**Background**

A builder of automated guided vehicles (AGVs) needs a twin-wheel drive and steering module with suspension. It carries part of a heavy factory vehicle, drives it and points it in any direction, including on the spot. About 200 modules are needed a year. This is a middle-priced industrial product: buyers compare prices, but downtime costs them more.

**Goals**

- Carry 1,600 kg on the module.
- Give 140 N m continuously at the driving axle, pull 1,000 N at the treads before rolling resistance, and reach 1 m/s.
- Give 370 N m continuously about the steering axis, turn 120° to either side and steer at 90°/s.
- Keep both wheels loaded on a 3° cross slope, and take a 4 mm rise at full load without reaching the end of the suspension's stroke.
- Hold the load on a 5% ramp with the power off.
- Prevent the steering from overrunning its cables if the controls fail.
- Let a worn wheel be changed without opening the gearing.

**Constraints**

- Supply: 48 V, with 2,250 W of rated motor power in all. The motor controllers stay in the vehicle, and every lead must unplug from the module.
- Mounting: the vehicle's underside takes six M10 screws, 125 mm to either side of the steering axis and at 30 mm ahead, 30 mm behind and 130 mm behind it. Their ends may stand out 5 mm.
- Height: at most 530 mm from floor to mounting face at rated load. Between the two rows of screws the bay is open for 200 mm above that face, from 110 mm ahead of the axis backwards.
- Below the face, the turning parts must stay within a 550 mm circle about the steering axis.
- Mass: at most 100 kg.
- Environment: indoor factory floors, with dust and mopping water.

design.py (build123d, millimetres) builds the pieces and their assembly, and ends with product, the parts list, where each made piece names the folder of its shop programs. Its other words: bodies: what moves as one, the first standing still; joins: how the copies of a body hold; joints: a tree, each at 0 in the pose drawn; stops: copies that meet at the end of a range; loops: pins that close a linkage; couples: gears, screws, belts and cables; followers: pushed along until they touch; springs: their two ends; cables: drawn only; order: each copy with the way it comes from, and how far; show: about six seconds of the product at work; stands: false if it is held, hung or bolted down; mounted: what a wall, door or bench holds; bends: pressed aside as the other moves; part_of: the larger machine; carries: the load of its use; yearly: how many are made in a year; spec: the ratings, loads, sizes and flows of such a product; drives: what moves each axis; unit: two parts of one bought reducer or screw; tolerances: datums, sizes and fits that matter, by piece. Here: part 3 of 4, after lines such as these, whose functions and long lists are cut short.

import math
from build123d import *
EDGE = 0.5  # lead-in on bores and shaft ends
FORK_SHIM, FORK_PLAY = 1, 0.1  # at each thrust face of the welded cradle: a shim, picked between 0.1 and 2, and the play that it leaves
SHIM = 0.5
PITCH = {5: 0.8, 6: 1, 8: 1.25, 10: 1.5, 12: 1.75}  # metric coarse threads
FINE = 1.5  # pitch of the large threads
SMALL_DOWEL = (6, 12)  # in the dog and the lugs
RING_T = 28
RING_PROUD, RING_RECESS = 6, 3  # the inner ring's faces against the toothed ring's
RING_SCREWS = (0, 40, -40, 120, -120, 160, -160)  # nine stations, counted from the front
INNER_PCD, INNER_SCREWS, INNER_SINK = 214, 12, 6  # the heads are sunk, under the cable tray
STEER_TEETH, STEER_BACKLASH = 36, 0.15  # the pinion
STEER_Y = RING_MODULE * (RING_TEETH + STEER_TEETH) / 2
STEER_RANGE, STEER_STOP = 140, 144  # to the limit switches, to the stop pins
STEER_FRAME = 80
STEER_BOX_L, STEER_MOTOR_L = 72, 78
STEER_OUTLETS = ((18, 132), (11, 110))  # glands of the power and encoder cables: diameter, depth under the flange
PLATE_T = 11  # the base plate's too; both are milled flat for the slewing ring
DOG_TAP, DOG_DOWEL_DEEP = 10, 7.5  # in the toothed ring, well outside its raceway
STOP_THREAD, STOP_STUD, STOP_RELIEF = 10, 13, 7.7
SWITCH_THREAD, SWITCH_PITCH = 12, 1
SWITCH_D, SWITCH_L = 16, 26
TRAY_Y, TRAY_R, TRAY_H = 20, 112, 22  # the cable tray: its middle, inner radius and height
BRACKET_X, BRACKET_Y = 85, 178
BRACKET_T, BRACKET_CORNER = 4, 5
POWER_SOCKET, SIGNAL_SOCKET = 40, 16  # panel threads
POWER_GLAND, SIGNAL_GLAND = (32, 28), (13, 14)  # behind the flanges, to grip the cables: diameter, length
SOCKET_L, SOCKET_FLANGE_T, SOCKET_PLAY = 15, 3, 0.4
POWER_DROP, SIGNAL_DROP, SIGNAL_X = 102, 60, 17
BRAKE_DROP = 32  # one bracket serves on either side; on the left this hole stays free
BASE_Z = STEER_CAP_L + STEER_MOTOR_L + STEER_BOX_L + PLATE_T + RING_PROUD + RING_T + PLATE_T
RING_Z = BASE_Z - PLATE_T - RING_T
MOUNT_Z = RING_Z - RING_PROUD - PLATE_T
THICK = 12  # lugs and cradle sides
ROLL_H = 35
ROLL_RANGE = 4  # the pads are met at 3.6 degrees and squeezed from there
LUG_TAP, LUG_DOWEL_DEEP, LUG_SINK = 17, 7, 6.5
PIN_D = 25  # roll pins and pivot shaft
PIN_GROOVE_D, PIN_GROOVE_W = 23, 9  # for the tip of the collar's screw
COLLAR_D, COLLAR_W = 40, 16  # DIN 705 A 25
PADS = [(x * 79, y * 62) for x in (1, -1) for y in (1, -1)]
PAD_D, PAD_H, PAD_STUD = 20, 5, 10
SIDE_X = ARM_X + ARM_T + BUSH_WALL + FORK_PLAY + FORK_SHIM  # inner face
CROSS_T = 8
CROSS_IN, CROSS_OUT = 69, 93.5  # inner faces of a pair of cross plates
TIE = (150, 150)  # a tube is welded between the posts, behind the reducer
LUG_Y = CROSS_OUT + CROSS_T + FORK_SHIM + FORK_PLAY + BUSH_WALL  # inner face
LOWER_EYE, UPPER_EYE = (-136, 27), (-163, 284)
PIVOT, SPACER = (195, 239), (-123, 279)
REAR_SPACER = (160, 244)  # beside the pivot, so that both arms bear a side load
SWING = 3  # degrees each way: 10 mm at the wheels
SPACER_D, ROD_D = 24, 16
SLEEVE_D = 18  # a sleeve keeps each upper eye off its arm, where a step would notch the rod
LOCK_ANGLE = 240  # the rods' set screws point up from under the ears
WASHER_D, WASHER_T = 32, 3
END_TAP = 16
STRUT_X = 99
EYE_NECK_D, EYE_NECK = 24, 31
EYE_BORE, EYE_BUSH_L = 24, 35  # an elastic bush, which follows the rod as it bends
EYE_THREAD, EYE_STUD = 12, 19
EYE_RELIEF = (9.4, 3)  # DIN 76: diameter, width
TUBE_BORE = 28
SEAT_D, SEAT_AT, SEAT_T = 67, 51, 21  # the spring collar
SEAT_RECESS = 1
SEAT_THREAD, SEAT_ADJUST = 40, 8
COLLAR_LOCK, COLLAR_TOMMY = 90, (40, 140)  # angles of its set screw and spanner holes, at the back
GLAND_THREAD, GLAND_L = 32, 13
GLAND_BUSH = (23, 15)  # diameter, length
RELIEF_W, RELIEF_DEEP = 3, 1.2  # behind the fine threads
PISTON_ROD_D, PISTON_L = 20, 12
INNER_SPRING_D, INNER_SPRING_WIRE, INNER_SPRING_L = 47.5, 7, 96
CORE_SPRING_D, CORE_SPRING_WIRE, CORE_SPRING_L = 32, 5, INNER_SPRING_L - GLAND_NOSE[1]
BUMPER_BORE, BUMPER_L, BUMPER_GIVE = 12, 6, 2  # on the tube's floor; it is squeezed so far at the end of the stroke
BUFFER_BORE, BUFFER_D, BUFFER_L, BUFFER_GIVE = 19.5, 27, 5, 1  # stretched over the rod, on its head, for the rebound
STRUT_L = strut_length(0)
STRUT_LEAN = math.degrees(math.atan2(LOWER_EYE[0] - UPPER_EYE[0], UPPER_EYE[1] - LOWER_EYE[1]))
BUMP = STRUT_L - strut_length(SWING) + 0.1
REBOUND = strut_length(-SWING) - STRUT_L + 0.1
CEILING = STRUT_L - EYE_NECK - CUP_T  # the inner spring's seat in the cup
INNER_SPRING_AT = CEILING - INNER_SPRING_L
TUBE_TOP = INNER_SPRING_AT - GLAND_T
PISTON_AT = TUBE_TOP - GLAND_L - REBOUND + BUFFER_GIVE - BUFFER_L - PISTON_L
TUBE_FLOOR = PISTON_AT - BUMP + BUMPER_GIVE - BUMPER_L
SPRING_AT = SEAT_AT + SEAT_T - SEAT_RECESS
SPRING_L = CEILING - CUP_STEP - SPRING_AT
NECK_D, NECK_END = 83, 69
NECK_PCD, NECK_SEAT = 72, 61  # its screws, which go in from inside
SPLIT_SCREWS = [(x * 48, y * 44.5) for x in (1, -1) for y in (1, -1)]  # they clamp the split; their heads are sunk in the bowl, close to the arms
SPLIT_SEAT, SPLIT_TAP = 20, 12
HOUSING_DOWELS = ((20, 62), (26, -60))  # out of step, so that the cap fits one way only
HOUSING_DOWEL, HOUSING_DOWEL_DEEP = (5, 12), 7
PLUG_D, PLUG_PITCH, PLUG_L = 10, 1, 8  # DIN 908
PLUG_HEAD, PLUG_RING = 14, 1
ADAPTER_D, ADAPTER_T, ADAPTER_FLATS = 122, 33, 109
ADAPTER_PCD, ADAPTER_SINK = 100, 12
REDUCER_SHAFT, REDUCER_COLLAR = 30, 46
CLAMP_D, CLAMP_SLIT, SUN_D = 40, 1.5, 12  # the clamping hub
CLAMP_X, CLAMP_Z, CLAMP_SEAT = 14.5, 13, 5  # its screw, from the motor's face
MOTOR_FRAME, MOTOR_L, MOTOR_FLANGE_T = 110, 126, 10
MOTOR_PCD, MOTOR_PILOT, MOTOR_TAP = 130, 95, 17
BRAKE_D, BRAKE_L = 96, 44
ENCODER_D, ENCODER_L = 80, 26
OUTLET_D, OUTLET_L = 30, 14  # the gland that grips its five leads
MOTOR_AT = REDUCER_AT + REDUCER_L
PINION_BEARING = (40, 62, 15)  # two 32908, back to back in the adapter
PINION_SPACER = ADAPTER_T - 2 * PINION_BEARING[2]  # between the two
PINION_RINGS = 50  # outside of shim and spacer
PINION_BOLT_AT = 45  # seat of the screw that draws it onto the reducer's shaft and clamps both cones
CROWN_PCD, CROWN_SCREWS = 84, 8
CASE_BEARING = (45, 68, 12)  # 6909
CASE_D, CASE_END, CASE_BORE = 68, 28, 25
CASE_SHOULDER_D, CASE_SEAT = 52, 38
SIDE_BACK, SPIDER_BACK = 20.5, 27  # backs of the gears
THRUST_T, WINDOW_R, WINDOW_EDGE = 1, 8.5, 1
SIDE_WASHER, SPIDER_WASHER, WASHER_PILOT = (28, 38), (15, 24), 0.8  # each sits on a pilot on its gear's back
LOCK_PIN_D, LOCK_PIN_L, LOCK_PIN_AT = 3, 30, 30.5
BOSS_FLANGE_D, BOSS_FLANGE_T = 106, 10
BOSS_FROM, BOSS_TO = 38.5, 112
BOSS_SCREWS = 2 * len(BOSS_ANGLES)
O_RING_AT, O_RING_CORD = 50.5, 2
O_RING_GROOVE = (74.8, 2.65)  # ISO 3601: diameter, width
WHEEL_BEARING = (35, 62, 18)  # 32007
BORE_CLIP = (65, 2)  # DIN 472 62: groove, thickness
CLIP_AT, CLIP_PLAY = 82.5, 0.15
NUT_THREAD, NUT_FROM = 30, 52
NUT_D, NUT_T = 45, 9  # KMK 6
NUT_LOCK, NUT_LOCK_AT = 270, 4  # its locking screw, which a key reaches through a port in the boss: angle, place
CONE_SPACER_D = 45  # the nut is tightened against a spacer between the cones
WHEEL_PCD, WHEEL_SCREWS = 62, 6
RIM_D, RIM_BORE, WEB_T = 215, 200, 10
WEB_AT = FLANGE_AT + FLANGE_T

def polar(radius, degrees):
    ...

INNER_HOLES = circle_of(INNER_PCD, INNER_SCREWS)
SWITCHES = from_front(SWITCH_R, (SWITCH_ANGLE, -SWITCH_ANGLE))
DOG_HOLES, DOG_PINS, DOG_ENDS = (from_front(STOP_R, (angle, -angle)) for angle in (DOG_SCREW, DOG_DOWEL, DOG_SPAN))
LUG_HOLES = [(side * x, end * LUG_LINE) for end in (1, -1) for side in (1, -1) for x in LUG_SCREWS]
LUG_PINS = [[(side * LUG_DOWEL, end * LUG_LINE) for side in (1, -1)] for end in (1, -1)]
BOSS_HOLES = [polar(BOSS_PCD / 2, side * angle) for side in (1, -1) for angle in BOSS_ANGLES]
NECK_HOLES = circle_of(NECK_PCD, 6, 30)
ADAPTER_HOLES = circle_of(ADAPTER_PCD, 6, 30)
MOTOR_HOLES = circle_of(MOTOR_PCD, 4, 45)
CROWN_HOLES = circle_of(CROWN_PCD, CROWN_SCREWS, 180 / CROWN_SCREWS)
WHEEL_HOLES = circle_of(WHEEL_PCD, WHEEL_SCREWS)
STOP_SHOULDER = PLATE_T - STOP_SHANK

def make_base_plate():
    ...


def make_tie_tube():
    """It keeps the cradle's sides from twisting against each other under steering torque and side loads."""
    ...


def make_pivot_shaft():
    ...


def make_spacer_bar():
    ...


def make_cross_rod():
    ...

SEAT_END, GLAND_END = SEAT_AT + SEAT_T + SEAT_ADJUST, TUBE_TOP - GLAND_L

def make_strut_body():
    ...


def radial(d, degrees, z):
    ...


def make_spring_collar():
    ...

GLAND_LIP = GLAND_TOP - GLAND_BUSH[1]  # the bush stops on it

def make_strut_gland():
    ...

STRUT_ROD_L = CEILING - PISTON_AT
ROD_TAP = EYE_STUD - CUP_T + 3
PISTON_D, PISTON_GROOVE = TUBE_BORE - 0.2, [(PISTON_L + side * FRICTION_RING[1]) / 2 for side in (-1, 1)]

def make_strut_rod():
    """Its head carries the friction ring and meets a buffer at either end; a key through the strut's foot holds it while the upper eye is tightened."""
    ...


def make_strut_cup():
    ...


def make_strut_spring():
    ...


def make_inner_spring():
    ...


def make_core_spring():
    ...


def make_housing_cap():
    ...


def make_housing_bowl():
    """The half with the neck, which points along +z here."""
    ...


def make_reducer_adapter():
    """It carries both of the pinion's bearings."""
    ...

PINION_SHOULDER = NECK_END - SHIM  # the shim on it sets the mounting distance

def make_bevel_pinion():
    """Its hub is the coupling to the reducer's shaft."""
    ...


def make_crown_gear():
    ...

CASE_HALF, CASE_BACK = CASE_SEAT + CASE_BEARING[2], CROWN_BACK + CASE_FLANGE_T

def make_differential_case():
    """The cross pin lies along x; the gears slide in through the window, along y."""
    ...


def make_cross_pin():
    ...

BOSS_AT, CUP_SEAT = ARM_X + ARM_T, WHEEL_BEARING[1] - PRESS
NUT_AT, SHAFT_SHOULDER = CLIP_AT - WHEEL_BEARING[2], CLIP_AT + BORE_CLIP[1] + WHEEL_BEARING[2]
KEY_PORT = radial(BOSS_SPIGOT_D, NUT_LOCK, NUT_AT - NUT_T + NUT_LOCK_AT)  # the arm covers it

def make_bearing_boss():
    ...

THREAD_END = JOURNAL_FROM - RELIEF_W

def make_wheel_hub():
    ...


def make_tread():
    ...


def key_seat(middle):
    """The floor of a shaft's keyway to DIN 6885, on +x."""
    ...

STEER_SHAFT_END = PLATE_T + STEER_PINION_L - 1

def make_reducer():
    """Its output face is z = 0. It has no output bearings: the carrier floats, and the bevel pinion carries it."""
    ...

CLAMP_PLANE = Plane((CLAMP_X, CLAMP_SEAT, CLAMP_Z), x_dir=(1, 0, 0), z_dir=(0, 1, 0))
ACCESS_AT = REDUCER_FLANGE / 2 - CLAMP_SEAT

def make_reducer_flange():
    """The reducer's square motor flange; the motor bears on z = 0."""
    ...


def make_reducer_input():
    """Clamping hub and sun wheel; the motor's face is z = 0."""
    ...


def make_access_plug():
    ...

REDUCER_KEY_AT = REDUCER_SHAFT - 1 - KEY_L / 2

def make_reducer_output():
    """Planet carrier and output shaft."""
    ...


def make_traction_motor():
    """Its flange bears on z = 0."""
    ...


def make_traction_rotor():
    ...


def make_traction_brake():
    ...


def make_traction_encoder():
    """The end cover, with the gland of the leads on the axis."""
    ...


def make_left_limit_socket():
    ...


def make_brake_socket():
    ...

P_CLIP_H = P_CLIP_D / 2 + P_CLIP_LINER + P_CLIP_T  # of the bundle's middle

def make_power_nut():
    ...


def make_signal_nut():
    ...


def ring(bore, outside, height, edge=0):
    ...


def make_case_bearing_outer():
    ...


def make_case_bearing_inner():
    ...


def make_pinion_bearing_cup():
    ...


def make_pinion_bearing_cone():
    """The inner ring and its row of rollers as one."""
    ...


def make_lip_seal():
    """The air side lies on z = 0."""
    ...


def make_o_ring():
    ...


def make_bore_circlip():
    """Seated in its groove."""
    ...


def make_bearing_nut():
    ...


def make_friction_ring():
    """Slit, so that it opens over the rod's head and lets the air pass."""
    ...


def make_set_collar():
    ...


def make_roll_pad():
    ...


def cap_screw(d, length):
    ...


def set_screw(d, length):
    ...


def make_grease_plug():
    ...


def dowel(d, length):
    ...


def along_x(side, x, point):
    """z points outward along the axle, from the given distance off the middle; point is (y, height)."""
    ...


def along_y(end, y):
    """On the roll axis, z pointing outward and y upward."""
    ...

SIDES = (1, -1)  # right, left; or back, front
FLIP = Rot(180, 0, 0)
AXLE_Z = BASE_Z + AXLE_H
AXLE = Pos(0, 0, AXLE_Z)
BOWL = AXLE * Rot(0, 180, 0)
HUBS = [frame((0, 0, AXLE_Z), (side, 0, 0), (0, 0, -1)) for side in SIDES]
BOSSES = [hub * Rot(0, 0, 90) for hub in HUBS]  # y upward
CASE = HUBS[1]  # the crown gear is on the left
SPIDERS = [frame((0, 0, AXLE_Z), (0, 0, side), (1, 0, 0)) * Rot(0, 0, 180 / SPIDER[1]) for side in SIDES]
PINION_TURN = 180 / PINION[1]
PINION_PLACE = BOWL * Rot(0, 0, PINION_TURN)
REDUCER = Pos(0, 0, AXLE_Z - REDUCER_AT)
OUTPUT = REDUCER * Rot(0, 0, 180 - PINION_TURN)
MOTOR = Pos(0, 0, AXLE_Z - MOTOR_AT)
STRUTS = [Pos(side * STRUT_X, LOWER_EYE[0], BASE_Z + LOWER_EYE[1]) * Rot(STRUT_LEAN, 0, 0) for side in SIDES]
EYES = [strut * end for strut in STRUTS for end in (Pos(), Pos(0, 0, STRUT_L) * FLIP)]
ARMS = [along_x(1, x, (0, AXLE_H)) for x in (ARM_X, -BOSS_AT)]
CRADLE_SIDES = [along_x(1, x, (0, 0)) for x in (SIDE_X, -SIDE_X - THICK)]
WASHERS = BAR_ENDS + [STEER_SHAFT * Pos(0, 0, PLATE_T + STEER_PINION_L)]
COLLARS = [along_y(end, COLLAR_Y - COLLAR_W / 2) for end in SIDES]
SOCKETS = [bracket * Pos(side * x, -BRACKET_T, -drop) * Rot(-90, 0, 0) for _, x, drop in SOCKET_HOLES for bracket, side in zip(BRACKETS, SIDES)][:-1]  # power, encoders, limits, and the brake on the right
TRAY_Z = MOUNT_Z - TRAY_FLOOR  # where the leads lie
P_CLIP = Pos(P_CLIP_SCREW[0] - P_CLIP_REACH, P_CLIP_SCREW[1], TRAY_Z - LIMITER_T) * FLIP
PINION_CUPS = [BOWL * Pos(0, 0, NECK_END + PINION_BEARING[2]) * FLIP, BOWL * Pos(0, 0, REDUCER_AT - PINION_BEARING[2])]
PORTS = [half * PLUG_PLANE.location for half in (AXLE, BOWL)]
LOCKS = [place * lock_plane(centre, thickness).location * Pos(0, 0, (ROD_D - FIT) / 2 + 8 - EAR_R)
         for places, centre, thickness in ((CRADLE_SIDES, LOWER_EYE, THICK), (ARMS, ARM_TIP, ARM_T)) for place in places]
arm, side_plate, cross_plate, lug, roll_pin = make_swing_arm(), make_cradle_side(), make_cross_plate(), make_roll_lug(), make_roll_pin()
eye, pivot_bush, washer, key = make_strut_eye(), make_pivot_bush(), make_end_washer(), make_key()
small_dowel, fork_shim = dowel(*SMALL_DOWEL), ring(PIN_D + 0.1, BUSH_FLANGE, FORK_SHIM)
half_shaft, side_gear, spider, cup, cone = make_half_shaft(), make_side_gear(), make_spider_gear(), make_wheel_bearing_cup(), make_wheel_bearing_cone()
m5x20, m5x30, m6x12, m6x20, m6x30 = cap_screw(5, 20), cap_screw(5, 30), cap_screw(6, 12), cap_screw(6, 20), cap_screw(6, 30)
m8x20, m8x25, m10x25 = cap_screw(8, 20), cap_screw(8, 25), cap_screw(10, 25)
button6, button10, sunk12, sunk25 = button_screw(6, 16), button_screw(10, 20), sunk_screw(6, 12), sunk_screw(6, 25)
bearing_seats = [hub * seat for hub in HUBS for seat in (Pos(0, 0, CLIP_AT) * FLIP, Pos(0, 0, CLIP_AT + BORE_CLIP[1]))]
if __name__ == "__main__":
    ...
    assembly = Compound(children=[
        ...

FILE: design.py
        SOCKETS[5] * make_left_limit_socket(),  # Left limit socket-1
        SOCKETS[6] * make_brake_socket(),  # Brake socket-1
        *[place * Pos(0, 0, BRACKET_T) * make_power_nut() for place in SOCKETS[:2]],  # Power socket nut
        *[place * Pos(0, 0, BRACKET_T) * make_signal_nut() for place in SOCKETS[2:]],  # Signal socket nut
        Pos(0, 0, BASE_Z - PLATE_T) * make_base_plate(),  # Base plate-1
        *[along_y(end, LUG_Y + THICK) * Pos(0, -ROLL_H, 0) * Rot(0, 180, 0) * lug for end in SIDES],  # Roll lug
        *[Pos(x, y, BASE_Z - PLATE_T + LUG_SINK) * FLIP * m6x20 for x, y in LUG_HOLES],  # Lug screw with thread lock
        *[Pos(x, y, BASE_Z + LUG_DOWEL_DEEP - SMALL_DOWEL[1]) * small_dowel for pins in LUG_PINS for x, y in pins],  # Lug dowel
        *[along_y(end, LUG_Y) * FLIP * pivot_bush for end in SIDES],  # Pivot bush
        *[Pos(x, y, BASE_Z) * make_roll_pad() for x, y in PADS],  # Roll pad
        *[place * side_plate for place in CRADLE_SIDES],  # Cradle side
        *[along_y(end, y) * Pos(0, -ROLL_H, 0) * cross_plate for end in SIDES for y in (CROSS_IN, CROSS_OUT)],  # Cross plate
        along_x(1, 0, TIE) * make_tie_tube(),  # Tie tube-1
        *[along_y(end, CROSS_OUT + CROSS_T) * fork_shim for end in SIDES],  # Fork shim
        *[along_x(side, SIDE_X - FORK_SHIM, PIVOT) * fork_shim for side in SIDES],  # Fork shim
        *[along_y(end, CROSS_IN) * roll_pin for end in SIDES],  # Roll pin
        *[place * make_set_collar() for place in COLLARS],  # Set collar
        *[place * radial(PIN_GROOVE_D + 16, 90, COLLAR_W / 2).location * set_screw(8, 8) for place in COLLARS],  # Collar screw
        along_x(1, 0, PIVOT) * make_pivot_shaft(),  # Pivot shaft-1
        *[along_x(1, 0, point) * make_cross_rod() for point in (LOWER_EYE, UPPER_EYE)],  # Cross rod
        *[along_x(side, BOSS_AT, UPPER_EYE) * ring(ROD_D, SLEEVE_D, STRUT_X - EYE_BUSH_L / 2 - BOSS_AT, 0.3) for side in SIDES],  # Rod sleeve
        *[place * set_screw(6, 8) for place in LOCKS],  # Rod set screw
        *[place * washer for place in WASHERS],  # End washer
        *[place * Pos(0, 0, WASHER_T) * button6 for place in WASHERS],  # End screw with thread lock
        *[place * arm for place in ARMS],  # Swing arm
        *[along_x(side, BOSS_AT, PIVOT) * pivot_bush for side in SIDES],  # Pivot bush
        *[along_x(1, 0, point) * make_spacer_bar() for point in (SPACER, REAR_SPACER)],  # Spacer bar
        *[along_x(side, BOSS_AT, point) * sunk25 for point in (SPACER, REAR_SPACER) for side in SIDES],  # Spacer screw
        *[place * eye for place in EYES],  # Strut eye
        *[place * Rot(0, 90, 0) * Pos(0, 0, -EYE_BUSH_L / 2) * ring(ROD_D, EYE_BORE, EYE_BUSH_L, EDGE) for place in EYES],  # Eye bush
        *[strut * make_strut_body() for strut in STRUTS],  # Strut body
        *[strut * Pos(0, 0, SEAT_AT) * make_spring_collar() for strut in STRUTS],  # Spring collar
        *[strut * radial(SEAT_THREAD + 24, COLLAR_LOCK, SEAT_AT + SEAT_T / 2).location * set_screw(6, 12) for strut in STRUTS],  # Collar lock screw
        *[strut * Pos(0, 0, TUBE_TOP) * make_strut_gland() for strut in STRUTS],  # Strut gland
        *[strut * Pos(0, 0, TUBE_TOP + GLAND_LIP) * ring(PISTON_ROD_D, *GLAND_BUSH, 0.3) for strut in STRUTS],  # Gland bush
        *[strut * Pos(0, 0, PISTON_AT) * make_strut_rod() for strut in STRUTS],  # Strut rod
        *[strut * Pos(0, 0, PISTON_AT + PISTON_GROOVE[0]) * make_friction_ring() for strut in STRUTS],  # Friction ring
        *[strut * Pos(0, 0, PISTON_AT + PISTON_L) * ring(BUFFER_BORE, BUFFER_D, BUFFER_L, EDGE) for strut in STRUTS],  # Rebound buffer
        *[strut * Pos(0, 0, TUBE_FLOOR) * ring(BUMPER_BORE, TUBE_BORE, BUMPER_L, 1) for strut in STRUTS],  # Bump stop
        *[strut * Pos(0, 0, CEILING - CORE_SPRING_L) * make_core_spring() for strut in STRUTS],  # Core spring
        *[strut * Pos(0, 0, INNER_SPRING_AT) * make_inner_spring() for strut in STRUTS],  # Inner spring
        *[strut * Pos(0, 0, SPRING_AT) * make_strut_spring() for strut in STRUTS],  # Strut spring
        *[strut * Pos(0, 0, CEILING) * make_strut_cup() for strut in STRUTS],  # Strut cup
        BOWL * make_housing_bowl(),  # Housing bowl-1
        AXLE * make_housing_cap(),  # Housing cap-1
        *[AXLE * Pos(x, y, -HOUSING_DOWEL[1] / 2) * dowel(*HOUSING_DOWEL) for x, y in HOUSING_DOWELS],  # Housing dowel
        *[AXLE * Pos(x, y, -SPLIT_SEAT) * FLIP * m5x30 for x, y in SPLIT_SCREWS],  # Split screw
        *[port * ring(PLUG_D + 0.2, PLUG_HEAD, PLUG_RING) for port in PORTS],  # Plug sealing ring
        *[port * Pos(0, 0, PLUG_RING) * make_grease_plug() for port in PORTS],  # Grease plug
        *[AXLE * Pos(x, y, -NECK_SEAT) * m5x20 for x, y in NECK_HOLES],  # Neck screw
        REDUCER * make_reducer_adapter(),  # Reducer adapter-1
        *[REDUCER * Pos(x, y, ADAPTER_T - ADAPTER_SINK) * m5x30 for x, y in ADAPTER_HOLES],  # Adapter screw
        REDUCER * make_reducer(),  # Reducer-1
        MOTOR * make_reducer_flange(),  # Reducer flange-1
        MOTOR * make_reducer_input(),  # Reducer input-1
        MOTOR * CLAMP_PLANE.location * cap_screw(5, 16),  # Clamp screw-1
        MOTOR * CLAMP_PLANE.offset(ACCESS_AT).location * make_access_plug(),  # Access plug-1
        OUTPUT * make_reducer_output(),  # Reducer output-1
        OUTPUT * key_seat(REDUCER_KEY_AT).location * key,  # Key-2
        MOTOR * make_traction_motor(),  # Traction motor-1
        MOTOR * make_traction_rotor(),  # Traction rotor-1
        MOTOR * Pos(0, 0, -MOTOR_L) * make_traction_brake(),  # Traction brake-1
        MOTOR * Pos(0, 0, -MOTOR_L - BRAKE_L) * make_traction_encoder(),  # Traction encoder-1
        *[MOTOR * Pos(x, y, -MOTOR_FLANGE_T) * FLIP * m8x25 for x, y in MOTOR_HOLES],  # Motor screw
        PINION_PLACE * make_bevel_pinion(),  # Bevel pinion-1
        PINION_PLACE * Pos(0, 0, PINION_BOLT_AT) * FLIP * cap_screw(6, 40),  # Pinion screw with thread lock-1
        PINION_PLACE * Pos(0, 0, PINION_SHOULDER) * ring(PINION_BEARING[0] + 0.1, PINION_RINGS, SHIM),  # Pinion shim-1
        PINION_PLACE * Pos(0, 0, NECK_END + PINION_BEARING[2]) * ring(PINION_BEARING[0] + 0.1, PINION_RINGS, PINION_SPACER),  # Pinion spacer-1
        *[seat * make_pinion_bearing_cup() for seat in PINION_CUPS],  # Pinion bearing cup
        *[seat * make_pinion_bearing_cone() for seat in PINION_CUPS],  # Pinion bearing cone
        CASE * make_differential_case(),  # Differential case-1
        CASE * make_crown_gear(),  # Crown gear-1
        *[CASE * Pos(x, y, CASE_BACK) * sunk12 for x, y in CROWN_HOLES],  # Crown screw
        CASE * Rot(0, 90, 0) * make_cross_pin(),  # Cross pin-1
        CASE * Pos(LOCK_PIN_AT, 0, -CASE_END) * ring(1.8, LOCK_PIN_D, LOCK_PIN_L, 0.3),  # Spring pin-1
        *[place * spider for place in SPIDERS],  # Spider gear

        *[place * Pos(0, 0, SPIDER_BACK) * ring(*SPIDER_WASHER, THRUST_T, 0.3) for place in SPIDERS],  # Spider thrust washer
        *[hub * side_gear for hub in HUBS],  # Side gear
        *[hub * Pos(0, 0, SIDE_BACK) * ring(*SIDE_WASHER, THRUST_T, 0.3) for hub in HUBS],  # Side thrust washer
        *[hub * Pos(0, 0, CASE_SEAT) * make_case_bearing_inner() for hub in HUBS],  # Case bearing inner ring
        *[hub * Pos(0, 0, CASE_SEAT) * make_case_bearing_outer() for hub in HUBS],  # Case bearing outer ring
        *[hub * Pos(0, 0, CASE_HALF) * ring(55, CASE_BEARING[1] - 0.2, SHIM) for hub in HUBS],  # Case shim
        *[boss * make_bearing_boss() for boss in BOSSES],  # Bearing boss
        *[boss * KEY_PORT.offset(-1).location * set_screw(8, 6) for boss in BOSSES],  # Port plug with thread sealant
        *[hub * Pos(0, 0, O_RING_AT + O_RING_GROOVE[1] / 2) * make_o_ring() for hub in HUBS],  # Boss O-ring
        *[boss * Pos(x, y, BOSS_AT + BOSS_FLANGE_T) * m6x30 for boss in BOSSES for x, y in BOSS_HOLES],  # Boss screw
        *[hub * Pos(0, 0, CLIP_AT) * make_bore_circlip() for hub in HUBS],  # Boss circlip
        *[seat * cup for seat in bearing_seats],  # Wheel bearing cup
        *[seat * cone for seat in bearing_seats],  # Wheel bearing cone
        *[hub * Pos(0, 0, BOSS_TO - EDGE) * FLIP * make_lip_seal() for hub in HUBS],  # Lip seal
        *[hub * half_shaft for hub in HUBS],  # Half shaft
        *[hub * Pos(0, 0, CLIP_AT) * ring(WHEEL_BEARING[0] + 0.1, CONE_SPACER_D, BORE_CLIP[1]) for hub in HUBS],  # Cone spacer
        *[boss * Pos(0, 0, NUT_AT - NUT_T) * make_bearing_nut() for boss in BOSSES],  # Bearing nut
        *[boss * radial(NUT_THREAD + 12, NUT_LOCK, NUT_AT - NUT_T + NUT_LOCK_AT).location * set_screw(5, 6) for boss in BOSSES],  # Nut lock screw
        *[hub * make_wheel_hub() for hub in HUBS],  # Wheel hub
        *[hub * make_tread() for hub in HUBS],  # Tread
        *[hub * Pos(x, y, WEB_AT + WEB_T) * m8x20 for hub in HUBS for x, y in WHEEL_HOLES],  # Wheel screw
    ])


# ---------------------------------------------------------------- product


def copies(name, *numbers):
    return [f"{name}-{k}" for k in numbers]


def first(name, count, start=1):
    return copies(name, *range(start, start + count))


def thread(d, start, end, male=False, pitch=None):
    return {"male": male, "d": d, "pitch": pitch or PITCH.get(d, FINE), "from": list(start), "to": list(end)}


def axial(d, start, end, male=False, pitch=None):
    return thread(d, (0, 0, start), (0, 0, end), male, pitch)


def tapped(d, points, start, end):
    return [thread(d, (x, y, start), (x, y, end)) for x, y in points]


def made(name, material, finish, **more):
    return {name: {"folder": name.lower().replace(" ", "_"), "material": material, "finish": finish, **more}}


def bought(what, material=None, finish=None, grams=None, **more):
    return {"bought": what, **{k: v for k, v in dict(material=material, finish=finish, grams=grams).items() if v}, **more}


def put(names, way=None, travel=None, **more):
    step = {"put": [names] if isinstance(names, str) else names, **more}
    return {**step, "from": list(way), "travel": travel} if way else step


def group(name, *steps):
    return {"group": name, "steps": list(steps)}


def hinge(name, on, moves, at, axis, limit=None, **more):
    return {"name": name, "type": "hinge", "on": on, "moves": moves, "at": list(at), "axis": list(axis), **({"range": [-limit, limit]} if limit else {}), **more}


def cable(d, finish, *points):
    return {"d": d, "finish": finish, "through": [[body, list(at), list(way)] for body, at, way in points]}


X, Y, Z = (1, 0, 0), (0, 1, 0), (0, 0, 1)
LEFTWARD, FORWARD, DOWNWARD = (-1, 0, 0), (0, -1, 0), (0, 0, -1)
STRUT_UP, STRUT_DOWN, STRUT_BACK = (0, *polar(1, 90 + STRUT_LEAN)), (0, *polar(-1, 90 + STRUT_LEAN)), (0, *polar(1, STRUT_LEAN))
HANDS = ((1, "right", 1), (2, "left", -1))  # number of the copy, name, side
S355, C45, ALLOY, CASE_STEEL, BEARING_STEEL = "structural steel S355", "steel C45", "alloy steel 42CrMo4", "case-hardening steel 16MnCr5", "bearing steel 100Cr6"
GREEN, GREY, TAUPE, DARK = "#62d016 paint", "#8d9396 paint", "#8a837d paint", "#555555 paint"
SLEWING_BEARING = "crossed roller slewing bearing 184 x 318.5 x 34, 180 outer teeth of module 1.75, static 180 kN"
STEERING_DRIVE = "servo gearmotor 80 frame, 48 V 750 W 3000 rpm 2.39 N m, planetary gearbox 35:1, absolute encoder, IP65"
TRACTION_MOTOR = "servo motor 110 frame, 48 V 1500 W 3000 rpm 5 N m, short shaft 19 x 30, with 24 V brake 10 N m and encoder, IP65"
TRACTION_REDUCER = "planetary reducer 120 frame, 10:1, short built-in type with floating carrier, clamping hub 19 x 30, keyed shaft 25 x 30"
GEAR_SET = "differential gear set, forged and case-hardened, module 3, 10 and 16 teeth"
LIMIT_SWITCH = "plunger limit switch M12 x 1, sealed, normally closed, 5 A 250 V, trips after 1 mm of its 3 mm"
PINION_SET, WHEEL_SET = "taper roller bearing 32908, 40 x 62 x 15", "taper roller bearing 32007, 35 x 62 x 18"
CABLE_CLIP = "rubber-lined steel cable clip DIN 3016, 18 x 15, long legs, for M6"
LINED_STRIP, PU = "mild steel strip with sintered bronze and PTFE lining", "polyurethane rubber"

PIECES = {
    **made("Steering plate", S355, TAUPE),
    **made("Steering pinion", CASE_STEEL, "blackened steel"),
    **made("Steering dog", C45, "blackened steel"),
    **made("Stop pin", ALLOY, "blackened steel", threads=[axial(STOP_THREAD, -STOP_STUD, STOP_SHOULDER - RELIEF_W, True)]),
    **made("Cable tray", "PA12", "dark grey plastic"),
    **made("Socket bracket", S355, "zinc steel"),
    **made("Base plate", S355, TAUPE),
    **made("Roll lug", S355, TAUPE),
    **made("Roll pin", ALLOY, "#8f8983 steel"),
    **made("Cradle side", S355, GREY),
    **made("Cross plate", S355, GREY),
    **made("Tie tube", S355, GREY),
    **made("Pivot shaft", ALLOY, "ground steel"),
    **made("Cross rod", ALLOY, "#cfc8c2 steel"),
    **made("Spacer bar", C45, "#d8d2cc steel"),
    **made("End washer", S355, "zinc steel"),
    **made("Swing arm", S355, GREY),
    **made("Strut eye", C45, GREEN, threads=[axial(EYE_THREAD, EYE_NECK + EYE_RELIEF[1], EYE_NECK + EYE_STUD, True)]),
    **made("Strut body", C45, GREEN, threads=[axial(EYE_THREAD, EYE_NECK, TUBE_FLOOR), axial(SEAT_THREAD, SEAT_AT, SEAT_END, True), axial(GLAND_THREAD, GLAND_END, TUBE_TOP)]),
    **made("Spring collar", C45, GREEN, threads=[axial(SEAT_THREAD, 0, SEAT_T - SEAT_RECESS)]),
    **made("Strut gland", C45, GREEN, threads=[axial(GLAND_THREAD, -GLAND_L, -RELIEF_W, True)]),
    **made("Strut rod", C45, "chrome", threads=[axial(EYE_THREAD, STRUT_ROD_L - ROD_TAP, STRUT_ROD_L)]),
    **made("Strut cup", "aluminium 6061-T6", GREEN),
    **made("Strut spring", "spring steel", GREEN),
    **made("Inner spring", "spring steel", GREEN),
    **made("Core spring", "spring steel", GREEN),
    **made("Housing bowl", "ductile iron", DARK),
    **made("Housing cap", "ductile iron", DARK),
    **made("Reducer adapter", C45, "zinc steel"),
    **made("Bevel pinion", CASE_STEEL, "blackened steel"),
    **made("Crown gear", CASE_STEEL, "blackened steel"),
    **made("Differential case", ALLOY, "bright steel"),
    **made("Cross pin", CASE_STEEL, "ground steel"),
    **made("Bearing boss", C45, "nickel"),
    **made("Half shaft", ALLOY, "ground steel", threads=[axial(NUT_THREAD, NUT_FROM, THREAD_END, True)]),
    **made("Wheel hub", "ductile iron", GREY),
    **made("Tread", "TPU", "#e8500a rubber"),  # polyurethane, 95 Shore A; a wheel's 7,850 N squeezes it by 7%
    "Slewing inner ring": bought(SLEWING_BEARING, BEARING_STEEL, "#8a837d steel", 5300, threads=tapped(10, INNER_HOLES, -RING_PROUD, 20 - RING_PROUD)),
    "Slewing toothed ring": bought(SLEWING_BEARING, ALLOY, "#77716c steel", 6100, threads=tapped(5, DOG_HOLES, 0, DOG_TAP)),
    "Steering gearbox": bought(STEERING_DRIVE, "steel", "bright steel", 2000),
    "Steering motor": bought(STEERING_DRIVE, "aluminium", "#333333 paint", 1800),
    "Steering rotor": bought(STEERING_DRIVE, "steel", "ground steel", 680),
    "Steering output shaft": bought(STEERING_DRIVE, "steel", "ground steel", 600, threads=[axial(6, STEER_SHAFT_END, STEER_SHAFT_END - END_TAP)]),
    "Reducer": bought(TRACTION_REDUCER, "steel", "#8a837d steel", 1350, threads=tapped(5, ADAPTER_HOLES, 0, -12)),
    "Reducer flange": bought(TRACTION_REDUCER, "aluminium", "#c4c6c8 aluminium", 700, threads=tapped(8, MOTOR_HOLES, 0, MOTOR_TAP)),
    "Reducer input": bought(TRACTION_REDUCER, "steel", "ground steel", 250, threads=[thread(5, (CLAMP_X, -CLAMP_SLIT / 2, CLAMP_Z), (CLAMP_X, -14, CLAMP_Z))]),
    "Access plug": bought("push-in cap for a 10 mm hole", "LDPE", "black plastic"),
    "Reducer output": bought(TRACTION_REDUCER, "steel", "ground steel", 750, threads=[axial(6, REDUCER_SHAFT, REDUCER_SHAFT - END_TAP)]),
    "Traction motor": bought(TRACTION_MOTOR, "aluminium", "#333333 paint", 4200),
    "Traction rotor": bought(TRACTION_MOTOR, "steel", "ground steel", 1700),
    "Traction brake": bought(TRACTION_MOTOR, "steel", "#333333 paint", 1400),
    "Traction encoder": bought(TRACTION_MOTOR, "aluminium", "#333333 paint", 300),
    "Side gear": bought(GEAR_SET, CASE_STEEL, "blackened steel"),
    "Spider gear": bought(GEAR_SET, CASE_STEEL, "blackened steel"),
    "Side thrust washer": bought("hardened thrust washer 28 x 38 x 1", "spring steel", "ground steel"),
    "Spider thrust washer": bought("hardened thrust washer 15 x 24 x 1", "spring steel", "ground steel"),
    "Limit switch": bought(LIMIT_SWITCH, "brass", "nickel", 45, threads=[axial(SWITCH_THREAD, 0, PLATE_T, True, SWITCH_PITCH)]),
    "Limit switch plunger": bought(LIMIT_SWITCH, "stainless steel 420", "ground steel", 7),
    # Each of the seven sockets has a coding or a pin count of its own, so that no plug fits another's
    **{f"{name} socket": bought(f"{what}, rear mount, with cable gland, IP67", "brass", "nickel", grams, threads=[axial(d, 0, SOCKET_L, True)]) for name, what, d, grams in (
        ("Traction power", "circular power connector M40, coding 1, 4 x 100 A", POWER_SOCKET, 260),
        ("Steering power", "circular power connector M40, coding 2, 4 x 70 A", POWER_SOCKET, 250),
        ("Traction encoder", "circular connector M12 A, 8 pins, 30 V, 2 A, screened", SIGNAL_SOCKET, 30),
        ("Steering encoder", "circular connector M12 A, 12 pins, 30 V, 1.5 A, screened", SIGNAL_SOCKET, 30),
        ("Right limit", "circular connector M12 B, 5 pins, 60 V, 4 A", SIGNAL_SOCKET, 30),
        ("Left limit", "circular connector M12 D, 4 pins, 250 V, 4 A", SIGNAL_SOCKET, 30),
        ("Brake", "circular connector M12 T, 4 pins, 63 V, 12 A", SIGNAL_SOCKET, 30))},
    "Tray sleeve": bought("knurled and flanged compression limiter for M6, 6.6 x 9 x 3, flange 14 x 1", "steel DC01", "zinc steel"),
    "P-clip band": bought(CABLE_CLIP, "zinc steel", "zinc steel", 13),
    "P-clip liner": bought(CABLE_CLIP, "rubber", "black rubber", 3),
    "Power socket nut": bought("hex lock nut M40x1.5, 46 across flats, 5 high", "brass", "nickel", threads=[axial(POWER_SOCKET, 0, 5)]),
    "Signal socket nut": bought("hex lock nut M16x1.5, 19 across flats, 2.8 high", "brass", "nickel", threads=[axial(SIGNAL_SOCKET, 0, 2.8)]),
    **{f"Case bearing {part} ring": bought("ball bearing 6909, 45 x 68 x 12", BEARING_STEEL, "ground steel", 65) for part in ("inner", "outer")},
    "Pinion bearing cup": bought(PINION_SET, BEARING_STEEL, "ground steel", 50),
    "Pinion bearing cone": bought(PINION_SET, BEARING_STEEL, "ground steel", 110),
    "Wheel bearing cup": bought(WHEEL_SET, BEARING_STEEL, "ground steel", 75),
    "Wheel bearing cone": bought(WHEEL_SET, BEARING_STEEL, "ground steel", 150),
    "Bearing nut": bought("bearing nut KMK 6 with a radial locking screw, M30 x 1.5, 45 x 9", C45, "blackened steel",
                          threads=[axial(NUT_THREAD, 0, NUT_T), thread(5, *[(*polar(d / 2, NUT_LOCK), NUT_LOCK_AT) for d in (NUT_THREAD, NUT_D)])]),
    "Lip seal": bought("rotary shaft seal 45 x 62 x 8, type A, nbr", "rubber NBR", "black rubber", 25),
    "Boss O-ring": bought("ORING 74x2", "rubber NBR", "black rubber"),
    "Boss circlip": bought("bore circlip DIN 472 62 x 2, groove 65 x 2.15", "spring steel", "blackened steel", flexible=True),
    **{name: bought(f"shim ring {size}, steel, DIN 988", "steel DC01", "bright steel") for name, size in {
        "Pinion shim": "40 x 50 x 0.5", "Pinion spacer": "40 x 50 x 3", "Case shim": "55 x 68 x 0.5", "Cone spacer": "35 x 45 x 2", "Fork shim": "25 x 35 x 1"}.items()},
    "Pivot bush": bought("flanged composite bush 25 x 28 x 11.5, flange 35", LINED_STRIP, "tin-plated steel", 15),
    "Gland bush": bought("wrapped composite bush 20 x 23 x 15", LINED_STRIP, "tin-plated steel", 11),
    "Rod sleeve": bought("wrapped composite bush 16 x 18 x 15", LINED_STRIP, "#cfc8c2 steel", 6),
    "Eye bush": bought("polyurethane suspension bush 16 x 24 x 35, 95 Shore A", PU, "black rubber", 11),
    "Set collar": bought("set collar DIN 705 A 25", "free-cutting steel 11SMnPb30", "blackened steel", threads=[thread(8, (0, PIN_D / 2, COLLAR_W / 2), (0, COLLAR_D / 2, COLLAR_W / 2))]),
    "Roll pad": bought("polyurethane stop buffer 20 x 5 with stud M6 x 10", PU, "black rubber", 7, threads=[axial(6, 0, -PAD_STUD, True)]),
    "Bump stop": bought("polyurethane buffer washer 12 x 28 x 6, 90 Shore A", PU, "#d9c27a rubber", 4),
    "Rebound buffer": bought("polyurethane buffer washer 19.5 x 27 x 5, 90 Shore A", PU, "#d9c27a rubber", 2),
    "Friction ring": bought("slit polyurethane piston ring for a 28 mm bore, 21 x 6, 90 Shore A", PU, "#d9c27a rubber", 2),
    "Grease plug": bought("screw plug DIN908 M10x1, steel, hexagon socket 5", "mild steel S235", "zinc steel", threads=[axial(PLUG_D, 0, -PLUG_L, True, PLUG_PITCH)]),
    "Plug sealing ring": bought("sealing ring DIN 7603 A 10 x 14 x 1", "copper", "copper"),
    "Key": bought("parallel key DIN6885 A 8 x 7 x 25, steel C45", C45, "bright steel"),
    "Spring pin": bought("slotted spring pin ISO 8752 3 x 30", "spring steel", "blackened steel"),
    **{name: bought(size) for name, size in {
        "Ring screw": "ISO4762 M10x25", "Inner ring screw": "ISO7380 M10x20", "Wheel screw": "ISO4762 M8x20", "Motor screw": "ISO4762 M8x25", "Boss screw": "ISO4762 M6x30",
        "Gearbox screw": "ISO4762 M6x20", "Lug screw with thread lock": "ISO4762 M6x20", "Bracket screw with thread lock": "ISO4762 M6x12", "Tray screw with thread lock": "ISO4762 M6x12",
        "Pinion screw with thread lock": "ISO4762 M6x40", "Adapter screw": "ISO4762 M5x30", "Neck screw": "ISO4762 M5x20", "Split screw": "ISO4762 M5x30", "Clamp screw": "ISO4762 M5x16",
        "End screw with thread lock": "ISO7380 M6x16", "Dog screw with thread lock": "ISO10642 M5x12", "Crown screw": "ISO10642 M6x12", "Spacer screw": "ISO10642 M6x25",
        "Collar screw": "ISO4026 M8x8", "Rod set screw": "ISO4026 M6x8", "Collar lock screw": "ISO4026 M6x12", "Nut lock screw": "ISO4026 M5x6", "Port plug with thread sealant": "ISO4026 M8x6",
        "Stop nut with thread lock": "ISO4032 M10", "Stop washer": "ISO7089 M10",
        "Ring dowel": "ISO2338 8x16", "Dog dowel": "ISO2338 6x12", "Lug dowel": "ISO2338 6x12", "Housing dowel": "ISO2338 5x12"}.items()},
}

BODIES = {
    "vehicle": ["Steering plate-1"],
    "steering pinion": ["Steering output shaft-1", "Key-1", "Steering pinion-1", "End washer-7", "End screw with thread lock-7"],
    "steering rotor": ["Steering rotor-1"],
    "turntable": ["Slewing toothed ring-1", "Base plate-1", "Steering dog-1", *first("Dog screw with thread lock", 2), *first("Dog dowel", 2), *first("Ring screw", len(RING_SCREWS)),
                  *copies("Ring dowel", 3, 4), *first("Roll lug", 2), *first("Lug screw with thread lock", len(LUG_HOLES)), *first("Lug dowel", 4), *first("Pivot bush", 2), *first("Roll pad", 4)],
    "cradle": [*first("Cradle side", 2), *first("Cross plate", 4), "Tie tube-1", *first("Fork shim", 4), *first("Roll pin", 2), *first("Set collar", 2), *first("Collar screw", 2), "Pivot shaft-1", "Cross rod-1",
               *first("Rod set screw", 2), *copies("End washer", 1, 2, 5, 6), *copies("End screw with thread lock", 1, 2, 5, 6)],
    "axle": [*first("Swing arm", 2), *copies("Pivot bush", 3, 4), *first("Spacer bar", 2), *first("Spacer screw", 4), "Cross rod-2", *first("Rod sleeve", 2), *copies("Rod set screw", 3, 4),
             *copies("End washer", 3, 4), *copies("End screw with thread lock", 3, 4), "Housing bowl-1", "Housing cap-1", *first("Split screw", 4),
             *first("Housing dowel", 2), *first("Plug sealing ring", 2), *first("Grease plug", 2), *first("Neck screw", 6),
             "Reducer adapter-1", *first("Adapter screw", 6), "Reducer-1", "Reducer flange-1", "Access plug-1", "Traction motor-1", "Traction brake-1", "Traction encoder-1", *first("Motor screw", 4),
             *first("Pinion bearing cup", 2), *first("Case bearing outer ring", 2), *first("Case shim", 2), *first("Bearing boss", 2), *first("Port plug with thread sealant", 2),
             *first("Boss O-ring", 2), *first("Boss screw", 2 * BOSS_SCREWS), *first("Boss circlip", 2), *first("Wheel bearing cup", 4), *first("Lip seal", 2)],
    "rotor": ["Traction rotor-1", "Reducer input-1", "Clamp screw-1"],
    "bevel pinion": ["Reducer output-1", "Key-2", "Bevel pinion-1", "Pinion screw with thread lock-1", "Pinion shim-1", "Pinion spacer-1", *first("Pinion bearing cone", 2)],
    "differential case": ["Differential case-1", "Crown gear-1", *first("Crown screw", CROWN_SCREWS), "Cross pin-1", "Spring pin-1", *first("Spider thrust washer", 2),
                          *first("Side thrust washer", 2), *first("Case bearing inner ring", 2)],
}
# Bought bushes, dowels, seals, caps and the spring pin are drawn as fitted, without the oversize that makes their press fit
JOINS = [["Traction rotor-1", "Reducer input-1", "clamp"], ["Access plug-1", "Reducer flange-1", "press"],
         ["Spring pin-1", "Differential case-1", "press"], *[[sleeve, "Cable tray-1", "press"] for sleeve in first("Tray sleeve", 5)],
         *[["Tie tube-1", side, "weld"] for side in first("Cradle side", 2)],  # MIG: a 4 mm fillet all round, on each side's inner face
         *[[plate, side, "weld"] for plate in first("Cross plate", 4) for side in first("Cradle side", 2)]]  # MIG: plug welds on the tabs, fillets on each pair's open faces
JOINTS = [
    hinge("steering", "vehicle", "turntable", (0, 0, RING_Z + RING_T / 2), Z, STEER_RANGE),
    hinge("steering pinion", "vehicle", "steering pinion", (0, STEER_Y, MOUNT_Z), Z),
    hinge("steering rotor", "vehicle", "steering rotor", (0, STEER_Y, MOUNT_Z - STEER_BOX_L), Z),
    hinge("roll", "turntable", "cradle", (0, 0, BASE_Z + ROLL_H), Y, ROLL_RANGE, holds_by="load"),
    hinge("swing", "cradle", "axle", (0, PIVOT[0], BASE_Z + PIVOT[1]), X, SWING, holds_by="load"),
    hinge("drive", "axle", "differential case", (0, 0, AXLE_Z), X),
    hinge("bevel pinion", "axle", "bevel pinion", (0, 0, AXLE_Z - NECK_END - ADAPTER_T / 2), Z),
    hinge("rotor", "axle", "rotor", (0, 0, AXLE_Z - MOTOR_AT), Z),
    hinge("differential", "differential case", "right wheel", (CASE_SEAT, 0, AXLE_Z), X),
    hinge("left wheel", "differential case", "left wheel", (-CASE_SEAT, 0, AXLE_Z), X),
]
LOOPS, SPRINGS, FOLLOWERS, BENDS, SIDE_GROUPS = [], [], [], [], []
for k, hand, side in HANDS:
    low, high, out, back = 2 * k - 1, 2 * k, (side, 0, 0), (-side, 0, 0)  # the lower and upper eye, or the inner and outer bearing
    strut, wheel_screws = STRUTS[k - 1], first("Wheel screw", WHEEL_SCREWS, (k - 1) * WHEEL_SCREWS + 1)
    on_strut = lambda length: list((strut * Pos(0, 0, length)).position)
    BODIES |= {
        f"{hand} wheel": [f"Half shaft-{k}", f"Side gear-{k}", f"Bearing nut-{k}", f"Nut lock screw-{k}", f"Cone spacer-{k}", *copies("Wheel bearing cone", low, high),
                          f"Wheel hub-{k}", f"Tread-{k}", *wheel_screws],
        f"spider {k}": [f"Spider gear-{k}"],
        f"{hand} strut": [f"Strut eye-{low}", f"Eye bush-{low}", f"Strut body-{k}", f"Spring collar-{k}", f"Collar lock screw-{k}", f"Strut gland-{k}", f"Gland bush-{k}", f"Bump stop-{k}",
                          f"Strut spring-{k}", f"Inner spring-{k}", f"Core spring-{k}"],
        f"{hand} strut rod": [f"Strut eye-{high}", f"Eye bush-{high}", f"Strut rod-{k}", f"Friction ring-{k}", f"Rebound buffer-{k}", f"Strut cup-{k}"],
        f"{hand} plunger": [f"Limit switch plunger-{k}"],
    }
    JOINS += [[*pair, "press"] for pair in (
        (f"Pivot bush-{k}", f"Roll lug-{k}"), (f"Pivot bush-{k + 2}", f"Swing arm-{k}"), (f"Ring dowel-{k}", "Slewing inner ring-1"), (f"Ring dowel-{k + 2}", "Slewing toothed ring-1"),
        (f"Dog dowel-{k}", "Slewing toothed ring-1"), (f"Housing dowel-{k}", "Housing bowl-1"), (f"Gland bush-{k}", f"Strut gland-{k}"), (f"Bump stop-{k}", f"Strut body-{k}"),
        (f"Rebound buffer-{k}", f"Strut rod-{k}"), (f"Pinion bearing cup-{k}", "Reducer adapter-1"), (f"Pinion bearing cone-{k}", "Bevel pinion-1"),
        (f"Case bearing inner ring-{k}", "Differential case-1"), (f"Lip seal-{k}", f"Bearing boss-{k}"),
        *[pair for n in (low, high) for pair in ((f"Wheel bearing cup-{n}", f"Bearing boss-{k}"), (f"Wheel bearing cone-{n}", f"Half shaft-{k}"),
                                                 (f"Eye bush-{n}", f"Strut eye-{n}"), (f"Lug dowel-{n}", f"Roll lug-{k}"))])]
    JOINS += [[f"Tread-{k}", f"Wheel hub-{k}", "overmould"]]
    JOINTS += [
        hinge(f"spider {k}", "differential case", f"spider {k}", (0, 0, AXLE_Z + side * SPIDER_BACK), Z),
        hinge(f"{hand} strut", "cradle", f"{hand} strut", on_strut(0), X),
        {"name": f"{hand} stroke", "type": "slide", "on": f"{hand} strut", "moves": f"{hand} strut rod", "at": on_strut(TUBE_TOP), "axis": list(STRUT_UP), "range": [-BUMP, REBOUND]},
        {"name": f"{hand} limit", "type": "slide", "on": "vehicle", "moves": f"{hand} plunger", "at": [*SWITCHES[k - 1], MOUNT_Z], "axis": list(Z), "range": [-3, 0]},
    ]
    LOOPS += [{"between": [f"{hand} strut rod", "axle"], "at": on_strut(STRUT_L), "axis": list(X)}]
    SPRINGS += [{"copy": f"{name}-{k}", "from": [f"{hand} strut", on_strut(seat)], "to": [f"{hand} strut rod", on_strut(seat + length)]}
                for name, seat, length in (("Strut spring", SPRING_AT, SPRING_L), ("Inner spring", INNER_SPRING_AT, INNER_SPRING_L), ("Core spring", CEILING - CORE_SPRING_L, CORE_SPRING_L))]
    FOLLOWERS += [{"joint": f"{hand} limit", "between": [f"Limit switch plunger-{k}", "Steering dog-1"], "toward": 1}]
    # The greased friction ring damps its strut with about 250 N; there is no oil
    BENDS += [[f"Friction ring-{k}", f"Strut body-{k}"], [f"Bump stop-{k}", f"Strut rod-{k}"], [f"Rebound buffer-{k}", f"Strut gland-{k}"],
              *[[pad, f"Cradle side-{k}"] for pad in first("Roll pad", 2, low)]]
    SIDE_GROUPS += [
        *[group(f"eye {eye}", put(f"Strut eye-{eye}"), put(f"Eye bush-{eye}", X, 40)) for eye in (low, high)],
        group(f"{hand} rod", put(f"Strut rod-{k}"), put(f"Friction ring-{k}", STRUT_DOWN, 12), put(f"Rebound buffer-{k}", STRUT_UP, 140)),
        group(f"{hand} gland", put(f"Strut gland-{k}"), put(f"Gland bush-{k}", STRUT_UP, 25)),
        # A spring compressor holds the cup down while the upper eye is screwed in. The collar waits below its thread until then, and is wound up to preload the spring
        group(f"{hand} strut", put(f"Strut body-{k}"), put(f"Spring collar-{k}", STRUT_UP, 80), put(f"Collar lock screw-{k}", STRUT_BACK, 20), put(f"Bump stop-{k}", STRUT_UP, 75),
              put(f"@{hand} rod", STRUT_UP, 55), put(f"@{hand} gland", STRUT_UP, 120), put(f"Core spring-{k}", STRUT_UP, 100), put(f"Inner spring-{k}", STRUT_UP, 100),
              put(f"Strut spring-{k}", STRUT_UP, 155), put(f"Strut cup-{k}", STRUT_UP, 85), put(f"@eye {high}", STRUT_UP, 25), put(f"@eye {low}", STRUT_DOWN, 40)),
        # A pin through the boss's port holds the nut while the shaft is turned tight; the nut's locking screw is then brought under the port.
        group(f"{hand} boss", put(f"Bearing boss-{k}"), put(f"Boss circlip-{k}", out, 35), put(f"Wheel bearing cup-{low}", back, 50), put(f"Wheel bearing cup-{high}", out, 35),
              put(f"Wheel bearing cone-{high}", out, 35), put(f"Lip seal-{k}", out, 12), put(f"Half shaft-{k}", out, 110), put(f"Cone spacer-{k}", back, 80), put(f"Wheel bearing cone-{low}", back, 80),
              put(f"Bearing nut-{k}", back, 60), put(f"Nut lock screw-{k}", DOWNWARD, 28), put(f"Port plug with thread sealant-{k}", DOWNWARD, 10),
              put(f"Case shim-{k}", back, 45), put(f"Boss O-ring-{k}", back, 48)),
        group(f"{hand} wheel", put(f"Wheel hub-{k}"), put(f"Tread-{k}", in_place="poured")),
        group(f"lug {k}", put(f"Roll lug-{k}"), put(f"Pivot bush-{k}", (0, -side, 0), 14), put(copies("Lug dowel", low, high), DOWNWARD, 10)),
        group(f"side gear {k}", put(f"Side gear-{k}"), put(f"Side thrust washer-{k}", out, 5)),
        group(f"spider {k}", put(f"Spider gear-{k}"), put(f"Spider thrust washer-{k}", (0, 0, side), 5)),
        group(f"{hand} arm", put(f"Swing arm-{k}"), put(f"Pivot bush-{k + 2}", out, 14)),
    ]


def each_side(step):
    """The same steps for the right and the left; step takes the copy's number, the hand and the outward way."""
    return [one for k, hand, side in HANDS for one in step(k, hand, (side, 0, 0))]


LOCK_WAY = (0, *polar(1, LOCK_ANGLE))
# Every screw, the eyes' studs and the struts' glands go in with medium thread lock. The housing's split and both faces of the adapter take anaerobic flange sealant.
# Pinion and crown gear are lapped together and marked as a pair. The pinion's shim is picked for their mounting distance, the case's shims for 0.2 mm of backlash,
# and the spacers between the cones for a light preload. The taper bearings are packed with grease, and the housing is filled with 0.25 l of semi-fluid gear grease.
# The differential's gears are meshed in a nest, with their washers greased onto the pilots, and pushed from it into the window.
ORDER = [
    *SIDE_GROUPS,
    group("gear set", put("@side gear 1"), put("@spider 1", Z, 20), put("@spider 2", DOWNWARD, 20), put("@side gear 2", LEFTWARD, 20)),
    group("differential", put("Differential case-1"), put("@gear set", Y, 80), put("Cross pin-1", Z, 75), put("Spring pin-1", X, 55), put("Crown gear-1", X, 85),
          put(first("Crown screw", CROWN_SCREWS), LEFTWARD, 30),
          *each_side(lambda k, hand, out: [put([f"Case bearing inner ring-{k}", f"Case bearing outer ring-{k}"], out, 15)])),
    group("pinion", put("Bevel pinion-1"), put("Pinion shim-1", DOWNWARD, 36), put("Pinion bearing cone-1", DOWNWARD, 36), put("Pinion spacer-1", DOWNWARD, 22)),
    group("adapter", put("Reducer adapter-1"), put("Pinion bearing cup-1", Z, 18), put("Pinion bearing cup-2", DOWNWARD, 18), put("@pinion", Z, 36), put("Pinion bearing cone-2", DOWNWARD, 18)),
    group("axle", put(["Reducer-1", "Reducer flange-1", "Reducer input-1", "Reducer output-1"]), put(["Traction motor-1", "Traction rotor-1", "Traction brake-1", "Traction encoder-1"], DOWNWARD, 35),
          put(first("Motor screw", 4), DOWNWARD, 25), put("Clamp screw-1", Y, 75), put("Access plug-1", Y, 8),
          put("Key-2", (*polar(1, 180 - PINION_TURN), 0), 10), put("@adapter", Z, 35), put(first("Adapter screw", 6), Z, 45), put("Pinion screw with thread lock-1", Z, 50),
          put("Housing bowl-1", Z, 45), put(first("Neck screw", 6), Z, 85), put(first("Housing dowel", 2), Z, 10), put("@differential", Z, 65), put("Housing cap-1", Z, 65),
          *[put(f"Split screw-{k}", path=[[0, 0, -50], [0, y, 0]]) for k, (_, y) in enumerate(SPLIT_SCREWS, 1)],  # a ball-end driver passes the reducer's flange at 10 degrees
          put("@right arm", X, 15), put(first("Spacer bar", 2), LEFTWARD, 20), put(copies("Spacer screw", 1, 3), X, 30),
          put("@left arm", LEFTWARD, 15), put(copies("Spacer screw", 2, 4), LEFTWARD, 30),
          *each_side(lambda k, hand, out: [put(f"@{hand} boss", out, 65), put(first("Boss screw", BOSS_SCREWS, (k - 1) * BOSS_SCREWS + 1), out, 90)]),
          put(first("Plug sealing ring", 2), Y, 8), put(first("Grease plug", 2), Y, 15), put("Cross rod-2", X, 190), put(copies("Rod set screw", 3, 4), LOCK_WAY, 12),
          *each_side(lambda k, hand, out: [put(f"Rod sleeve-{k}", out, 55)])),
    group("cradle", put("Cradle side-1"), put(first("Cross plate", 4), LEFTWARD, 14), put("Tie tube-1", LEFTWARD, 14), put("Cradle side-2", LEFTWARD, 14)),
    group("base", put("Base plate-1"), put("@lug 1", Z, 10), put("@lug 2", Z, 10), put(first("Lug screw with thread lock", len(LUG_HOLES)), DOWNWARD, 30), put(first("Roll pad", 4), Z, 12)),
    group("steering drive", put(["Steering gearbox-1", "Steering motor-1", "Steering rotor-1", "Steering output shaft-1"]), put("Key-1", (*polar(1, 180 / STEER_TEETH), 0), 10),
          put("Steering pinion-1", Z, 35), put("End washer-7", Z, 5), put("End screw with thread lock-7", Z, 20)),
    put(["Slewing inner ring-1", "Slewing toothed ring-1"]),
    put(copies("Ring dowel", 3, 4), Z, 12), put("@base", Z, 12), put(first("Ring screw", len(RING_SCREWS)), DOWNWARD, 45),
    put(first("Dog dowel", 2), DOWNWARD, 12), put("Steering dog-1", DOWNWARD, 10), put(first("Dog screw with thread lock", 2), DOWNWARD, 20), put(first("Ring dowel", 2), DOWNWARD, 12),
    group("steering plate", put("Steering plate-1"), *each_side(lambda k, hand, out: [put([f"Limit switch-{k}", f"Limit switch plunger-{k}"], DOWNWARD, 16)]),
          put(first("Stop pin", 2), Z, 28), put(first("Stop washer", 2), DOWNWARD, 16), put(first("Stop nut with thread lock", 2), DOWNWARD, 16)),
    put("@steering plate", DOWNWARD, 12), put(first("Inner ring screw", INNER_SCREWS), DOWNWARD, 30),
    put("@steering drive", DOWNWARD, 52), put(first("Gearbox screw", 4), DOWNWARD, 25),
    group("tray", put("Cable tray-1"), put(first("Tray sleeve", 5), DOWNWARD, 26)), put("@tray", DOWNWARD, 30), put(first("Tray screw with thread lock", 4), DOWNWARD, 16),
    put(first("Socket bracket", 2), DOWNWARD, 10), put(first("Bracket screw with thread lock", 4), DOWNWARD, 16),
    put("@cradle", Z, 70), put(first("Set collar", 2) + first("Fork shim", 2), Z, 50), put("Roll pin-1", Y, 50), put("Roll pin-2", FORWARD, 50), put(first("Collar screw", 2), Z, 12),
    put("Cross rod-1", X, 200), put(first("Rod set screw", 2), LOCK_WAY, 12),
    put("@axle", Z, 330), put(copies("Fork shim", 3, 4), Z, 50), put("Pivot shaft-1", X, 165),
    # The traction motor's leads come through the tray's throat with their sockets on, and are then coiled and clipped.
    put(["P-clip band-1", "P-clip liner-1"], DOWNWARD, 25), put("Tray screw with thread lock-5", DOWNWARD, 30),
    put([f"{name}-1" for name in PIECES if name.endswith(" socket")], FORWARD, 20), put(first("Power socket nut", 2) + first("Signal socket nut", 5), Y, 16),
    *each_side(lambda k, hand, out: [put(f"@{hand} strut", out, 40), put(copies("End washer", k, k + 2, k + 4), out, 5), put(copies("End screw with thread lock", k, k + 2, k + 4), out, 20),
                                     put(f"@{hand} wheel", out, 60), put(first("Wheel screw", WHEEL_SCREWS, (k - 1) * WHEEL_SCREWS + 1), out, 25)]),
]

# Supply and control. Both servo drives, their fuses and the two-channel stop circuit are in the vehicle; all cables end at the sockets.
#   48 V, 38 A rated, 95 A peak, 50 A slow fuse, traction drive -> traction power socket, 100 A -> three screened single cores of 6 mm2 -> traction motor
#     (the socket's fourth contact takes the three screens, which bond the motor's frame to the vehicle)
#   24 V, 0.8 A, the traction drive's brake output -> brake socket, 12 A -> 2 x 0.75 mm2 -> brake, which closes when the stop circuit opens
#   48 V, 20 A rated, 50 A peak, 25 A slow fuse, steering drive -> steering power socket, 70 A -> 4 x 2.5 mm2 -> steering motor
#   5 V, 0.2 A, from each drive -> its encoder socket -> screened pairs -> encoder
#   24 V, 10 mA, the steering drive's limit inputs -> right and left limit socket -> 2 x 0.5 mm2 -> limit switches
# The traction motor's five leads are 7 mm robot cables, rated for 360 degrees of twist a metre and a moving bend of 55 mm. They leave its gland through the tray's throat in one wide turn,
# whose second half lies on the tray's floor, along the rim. The turn twists and winds as the unit steers; the P-clip holds the fixed end. They are drawn as they lie when it points ahead
TAIL_Z = AXLE_Z - MOTOR_AT - MOTOR_L - BRAKE_L - ENCODER_L - OUTLET_L
POWER_Y, SIGNAL_Y = (BRACKET_Y - BRACKET_T - SOCKET_FLANGE_T - length for _, length in (POWER_GLAND, SIGNAL_GLAND))
POWER_Z, SIGNAL_Z, BRAKE_Z = MOUNT_Z - POWER_DROP, MOUNT_Z - SIGNAL_DROP, MOUNT_Z - BRAKE_DROP
TRAY_EXIT = TRAY_Y + math.sqrt(TRAY_R**2 - BRACKET_X**2)  # where the brake's lead passes under the tray's rim
OUTLET_Y = STEER_Y - STEER_FRAME / 2 - 10
LEAD_D, LEADS, LEAD_SPREAD = 7, 5, 6
ARCH = [((19, 4, 121), (0.59, 0.25, -0.71)), ((46, 40, 87), (0.21, 0.88, -0.38)), ((37, 94, 76), (-0.5, 0.85, 0.03)), ((-4, 127, 89), (-0.88, 0.25, 0.39)),
        ((-57, 116, 115), (-0.64, -0.52, 0.36)), ((-86, 78, 142), (-0.41, -0.85, 0.51)), ((-100, 31, 156), (-0.2, -1, 0.03))]  # place and heading of the bundle's middle
COIL = [(210, 101), (260, 97), (310, 90)]  # its angle and radius about the tray's middle
COIL_Z = TRAY_Z - LEAD_SPREAD - LEAD_D / 2 - 0.5
BUNDLE = [("axle", (0, 0, TAIL_Z), DOWNWARD), *[("vehicle", at, way) for at, way in ARCH],
          *[("vehicle", tuple(Vector(0, TRAY_Y, COIL_Z) + Vector(polar(radius, angle))), (*polar(1, angle + 95), 0)) for angle, radius in COIL],
          ("vehicle", tuple((P_CLIP * Pos(0, 0, P_CLIP_H)).position), Y)]


def lead(k, path):
    """One of the leads that lie side by side round a path."""
    side, before, points = Vector(*polar(1, 360 * k / LEADS), 0), Vector(DOWNWARD), []
    for body, at, way in path:
        ahead = Vector(way).normalized()
        side, before = side - (before + ahead) * (side.dot(ahead) / (1 + before.dot(ahead))), ahead
        points.append((body, [round(v, 1) for v in Vector(at) + side * LEAD_SPREAD], way))
    return points


CABLES = [
    *[cable(LEAD_D, "orange rubber", *lead(k, [*BUNDLE, ("vehicle", (BRACKET_X, POWER_Y, POWER_Z), Y)])) for k in (1, 2, 3)],
    cable(LEAD_D, "black rubber", *lead(4, BUNDLE), ("vehicle", (BRACKET_X, TRAY_EXIT, BRAKE_Z), Y), ("vehicle", (BRACKET_X, SIGNAL_Y, BRAKE_Z), Y)),
    cable(LEAD_D, "green rubber", *lead(0, BUNDLE), ("vehicle", (BRACKET_X + SIGNAL_X, SIGNAL_Y, SIGNAL_Z), Y)),
    cable(11, "orange rubber", ("vehicle", (0, OUTLET_Y, MOUNT_Z - STEER_OUTLETS[0][1]), FORWARD), ("vehicle", (-42, 92, POWER_Z - 15), (-0.94, 0, 0.33)), ("vehicle", (-BRACKET_X, POWER_Y, POWER_Z), Y)),
    cable(6, "green rubber", ("vehicle", (0, OUTLET_Y, MOUNT_Z - STEER_OUTLETS[1][1]), FORWARD), ("vehicle", (-51, 92, SIGNAL_Z - 28), (-0.9, 0, 0.44)), ("vehicle", (-BRACKET_X - SIGNAL_X, SIGNAL_Y, SIGNAL_Z), Y)),
    *[cable(4, "black rubber", ("vehicle", (*SWITCHES[k - 1], MOUNT_Z - SWITCH_L), DOWNWARD), ("vehicle", (side * (BRACKET_X - SIGNAL_X), SIGNAL_Y, SIGNAL_Z), Y)) for k, _, side in HANDS],
]
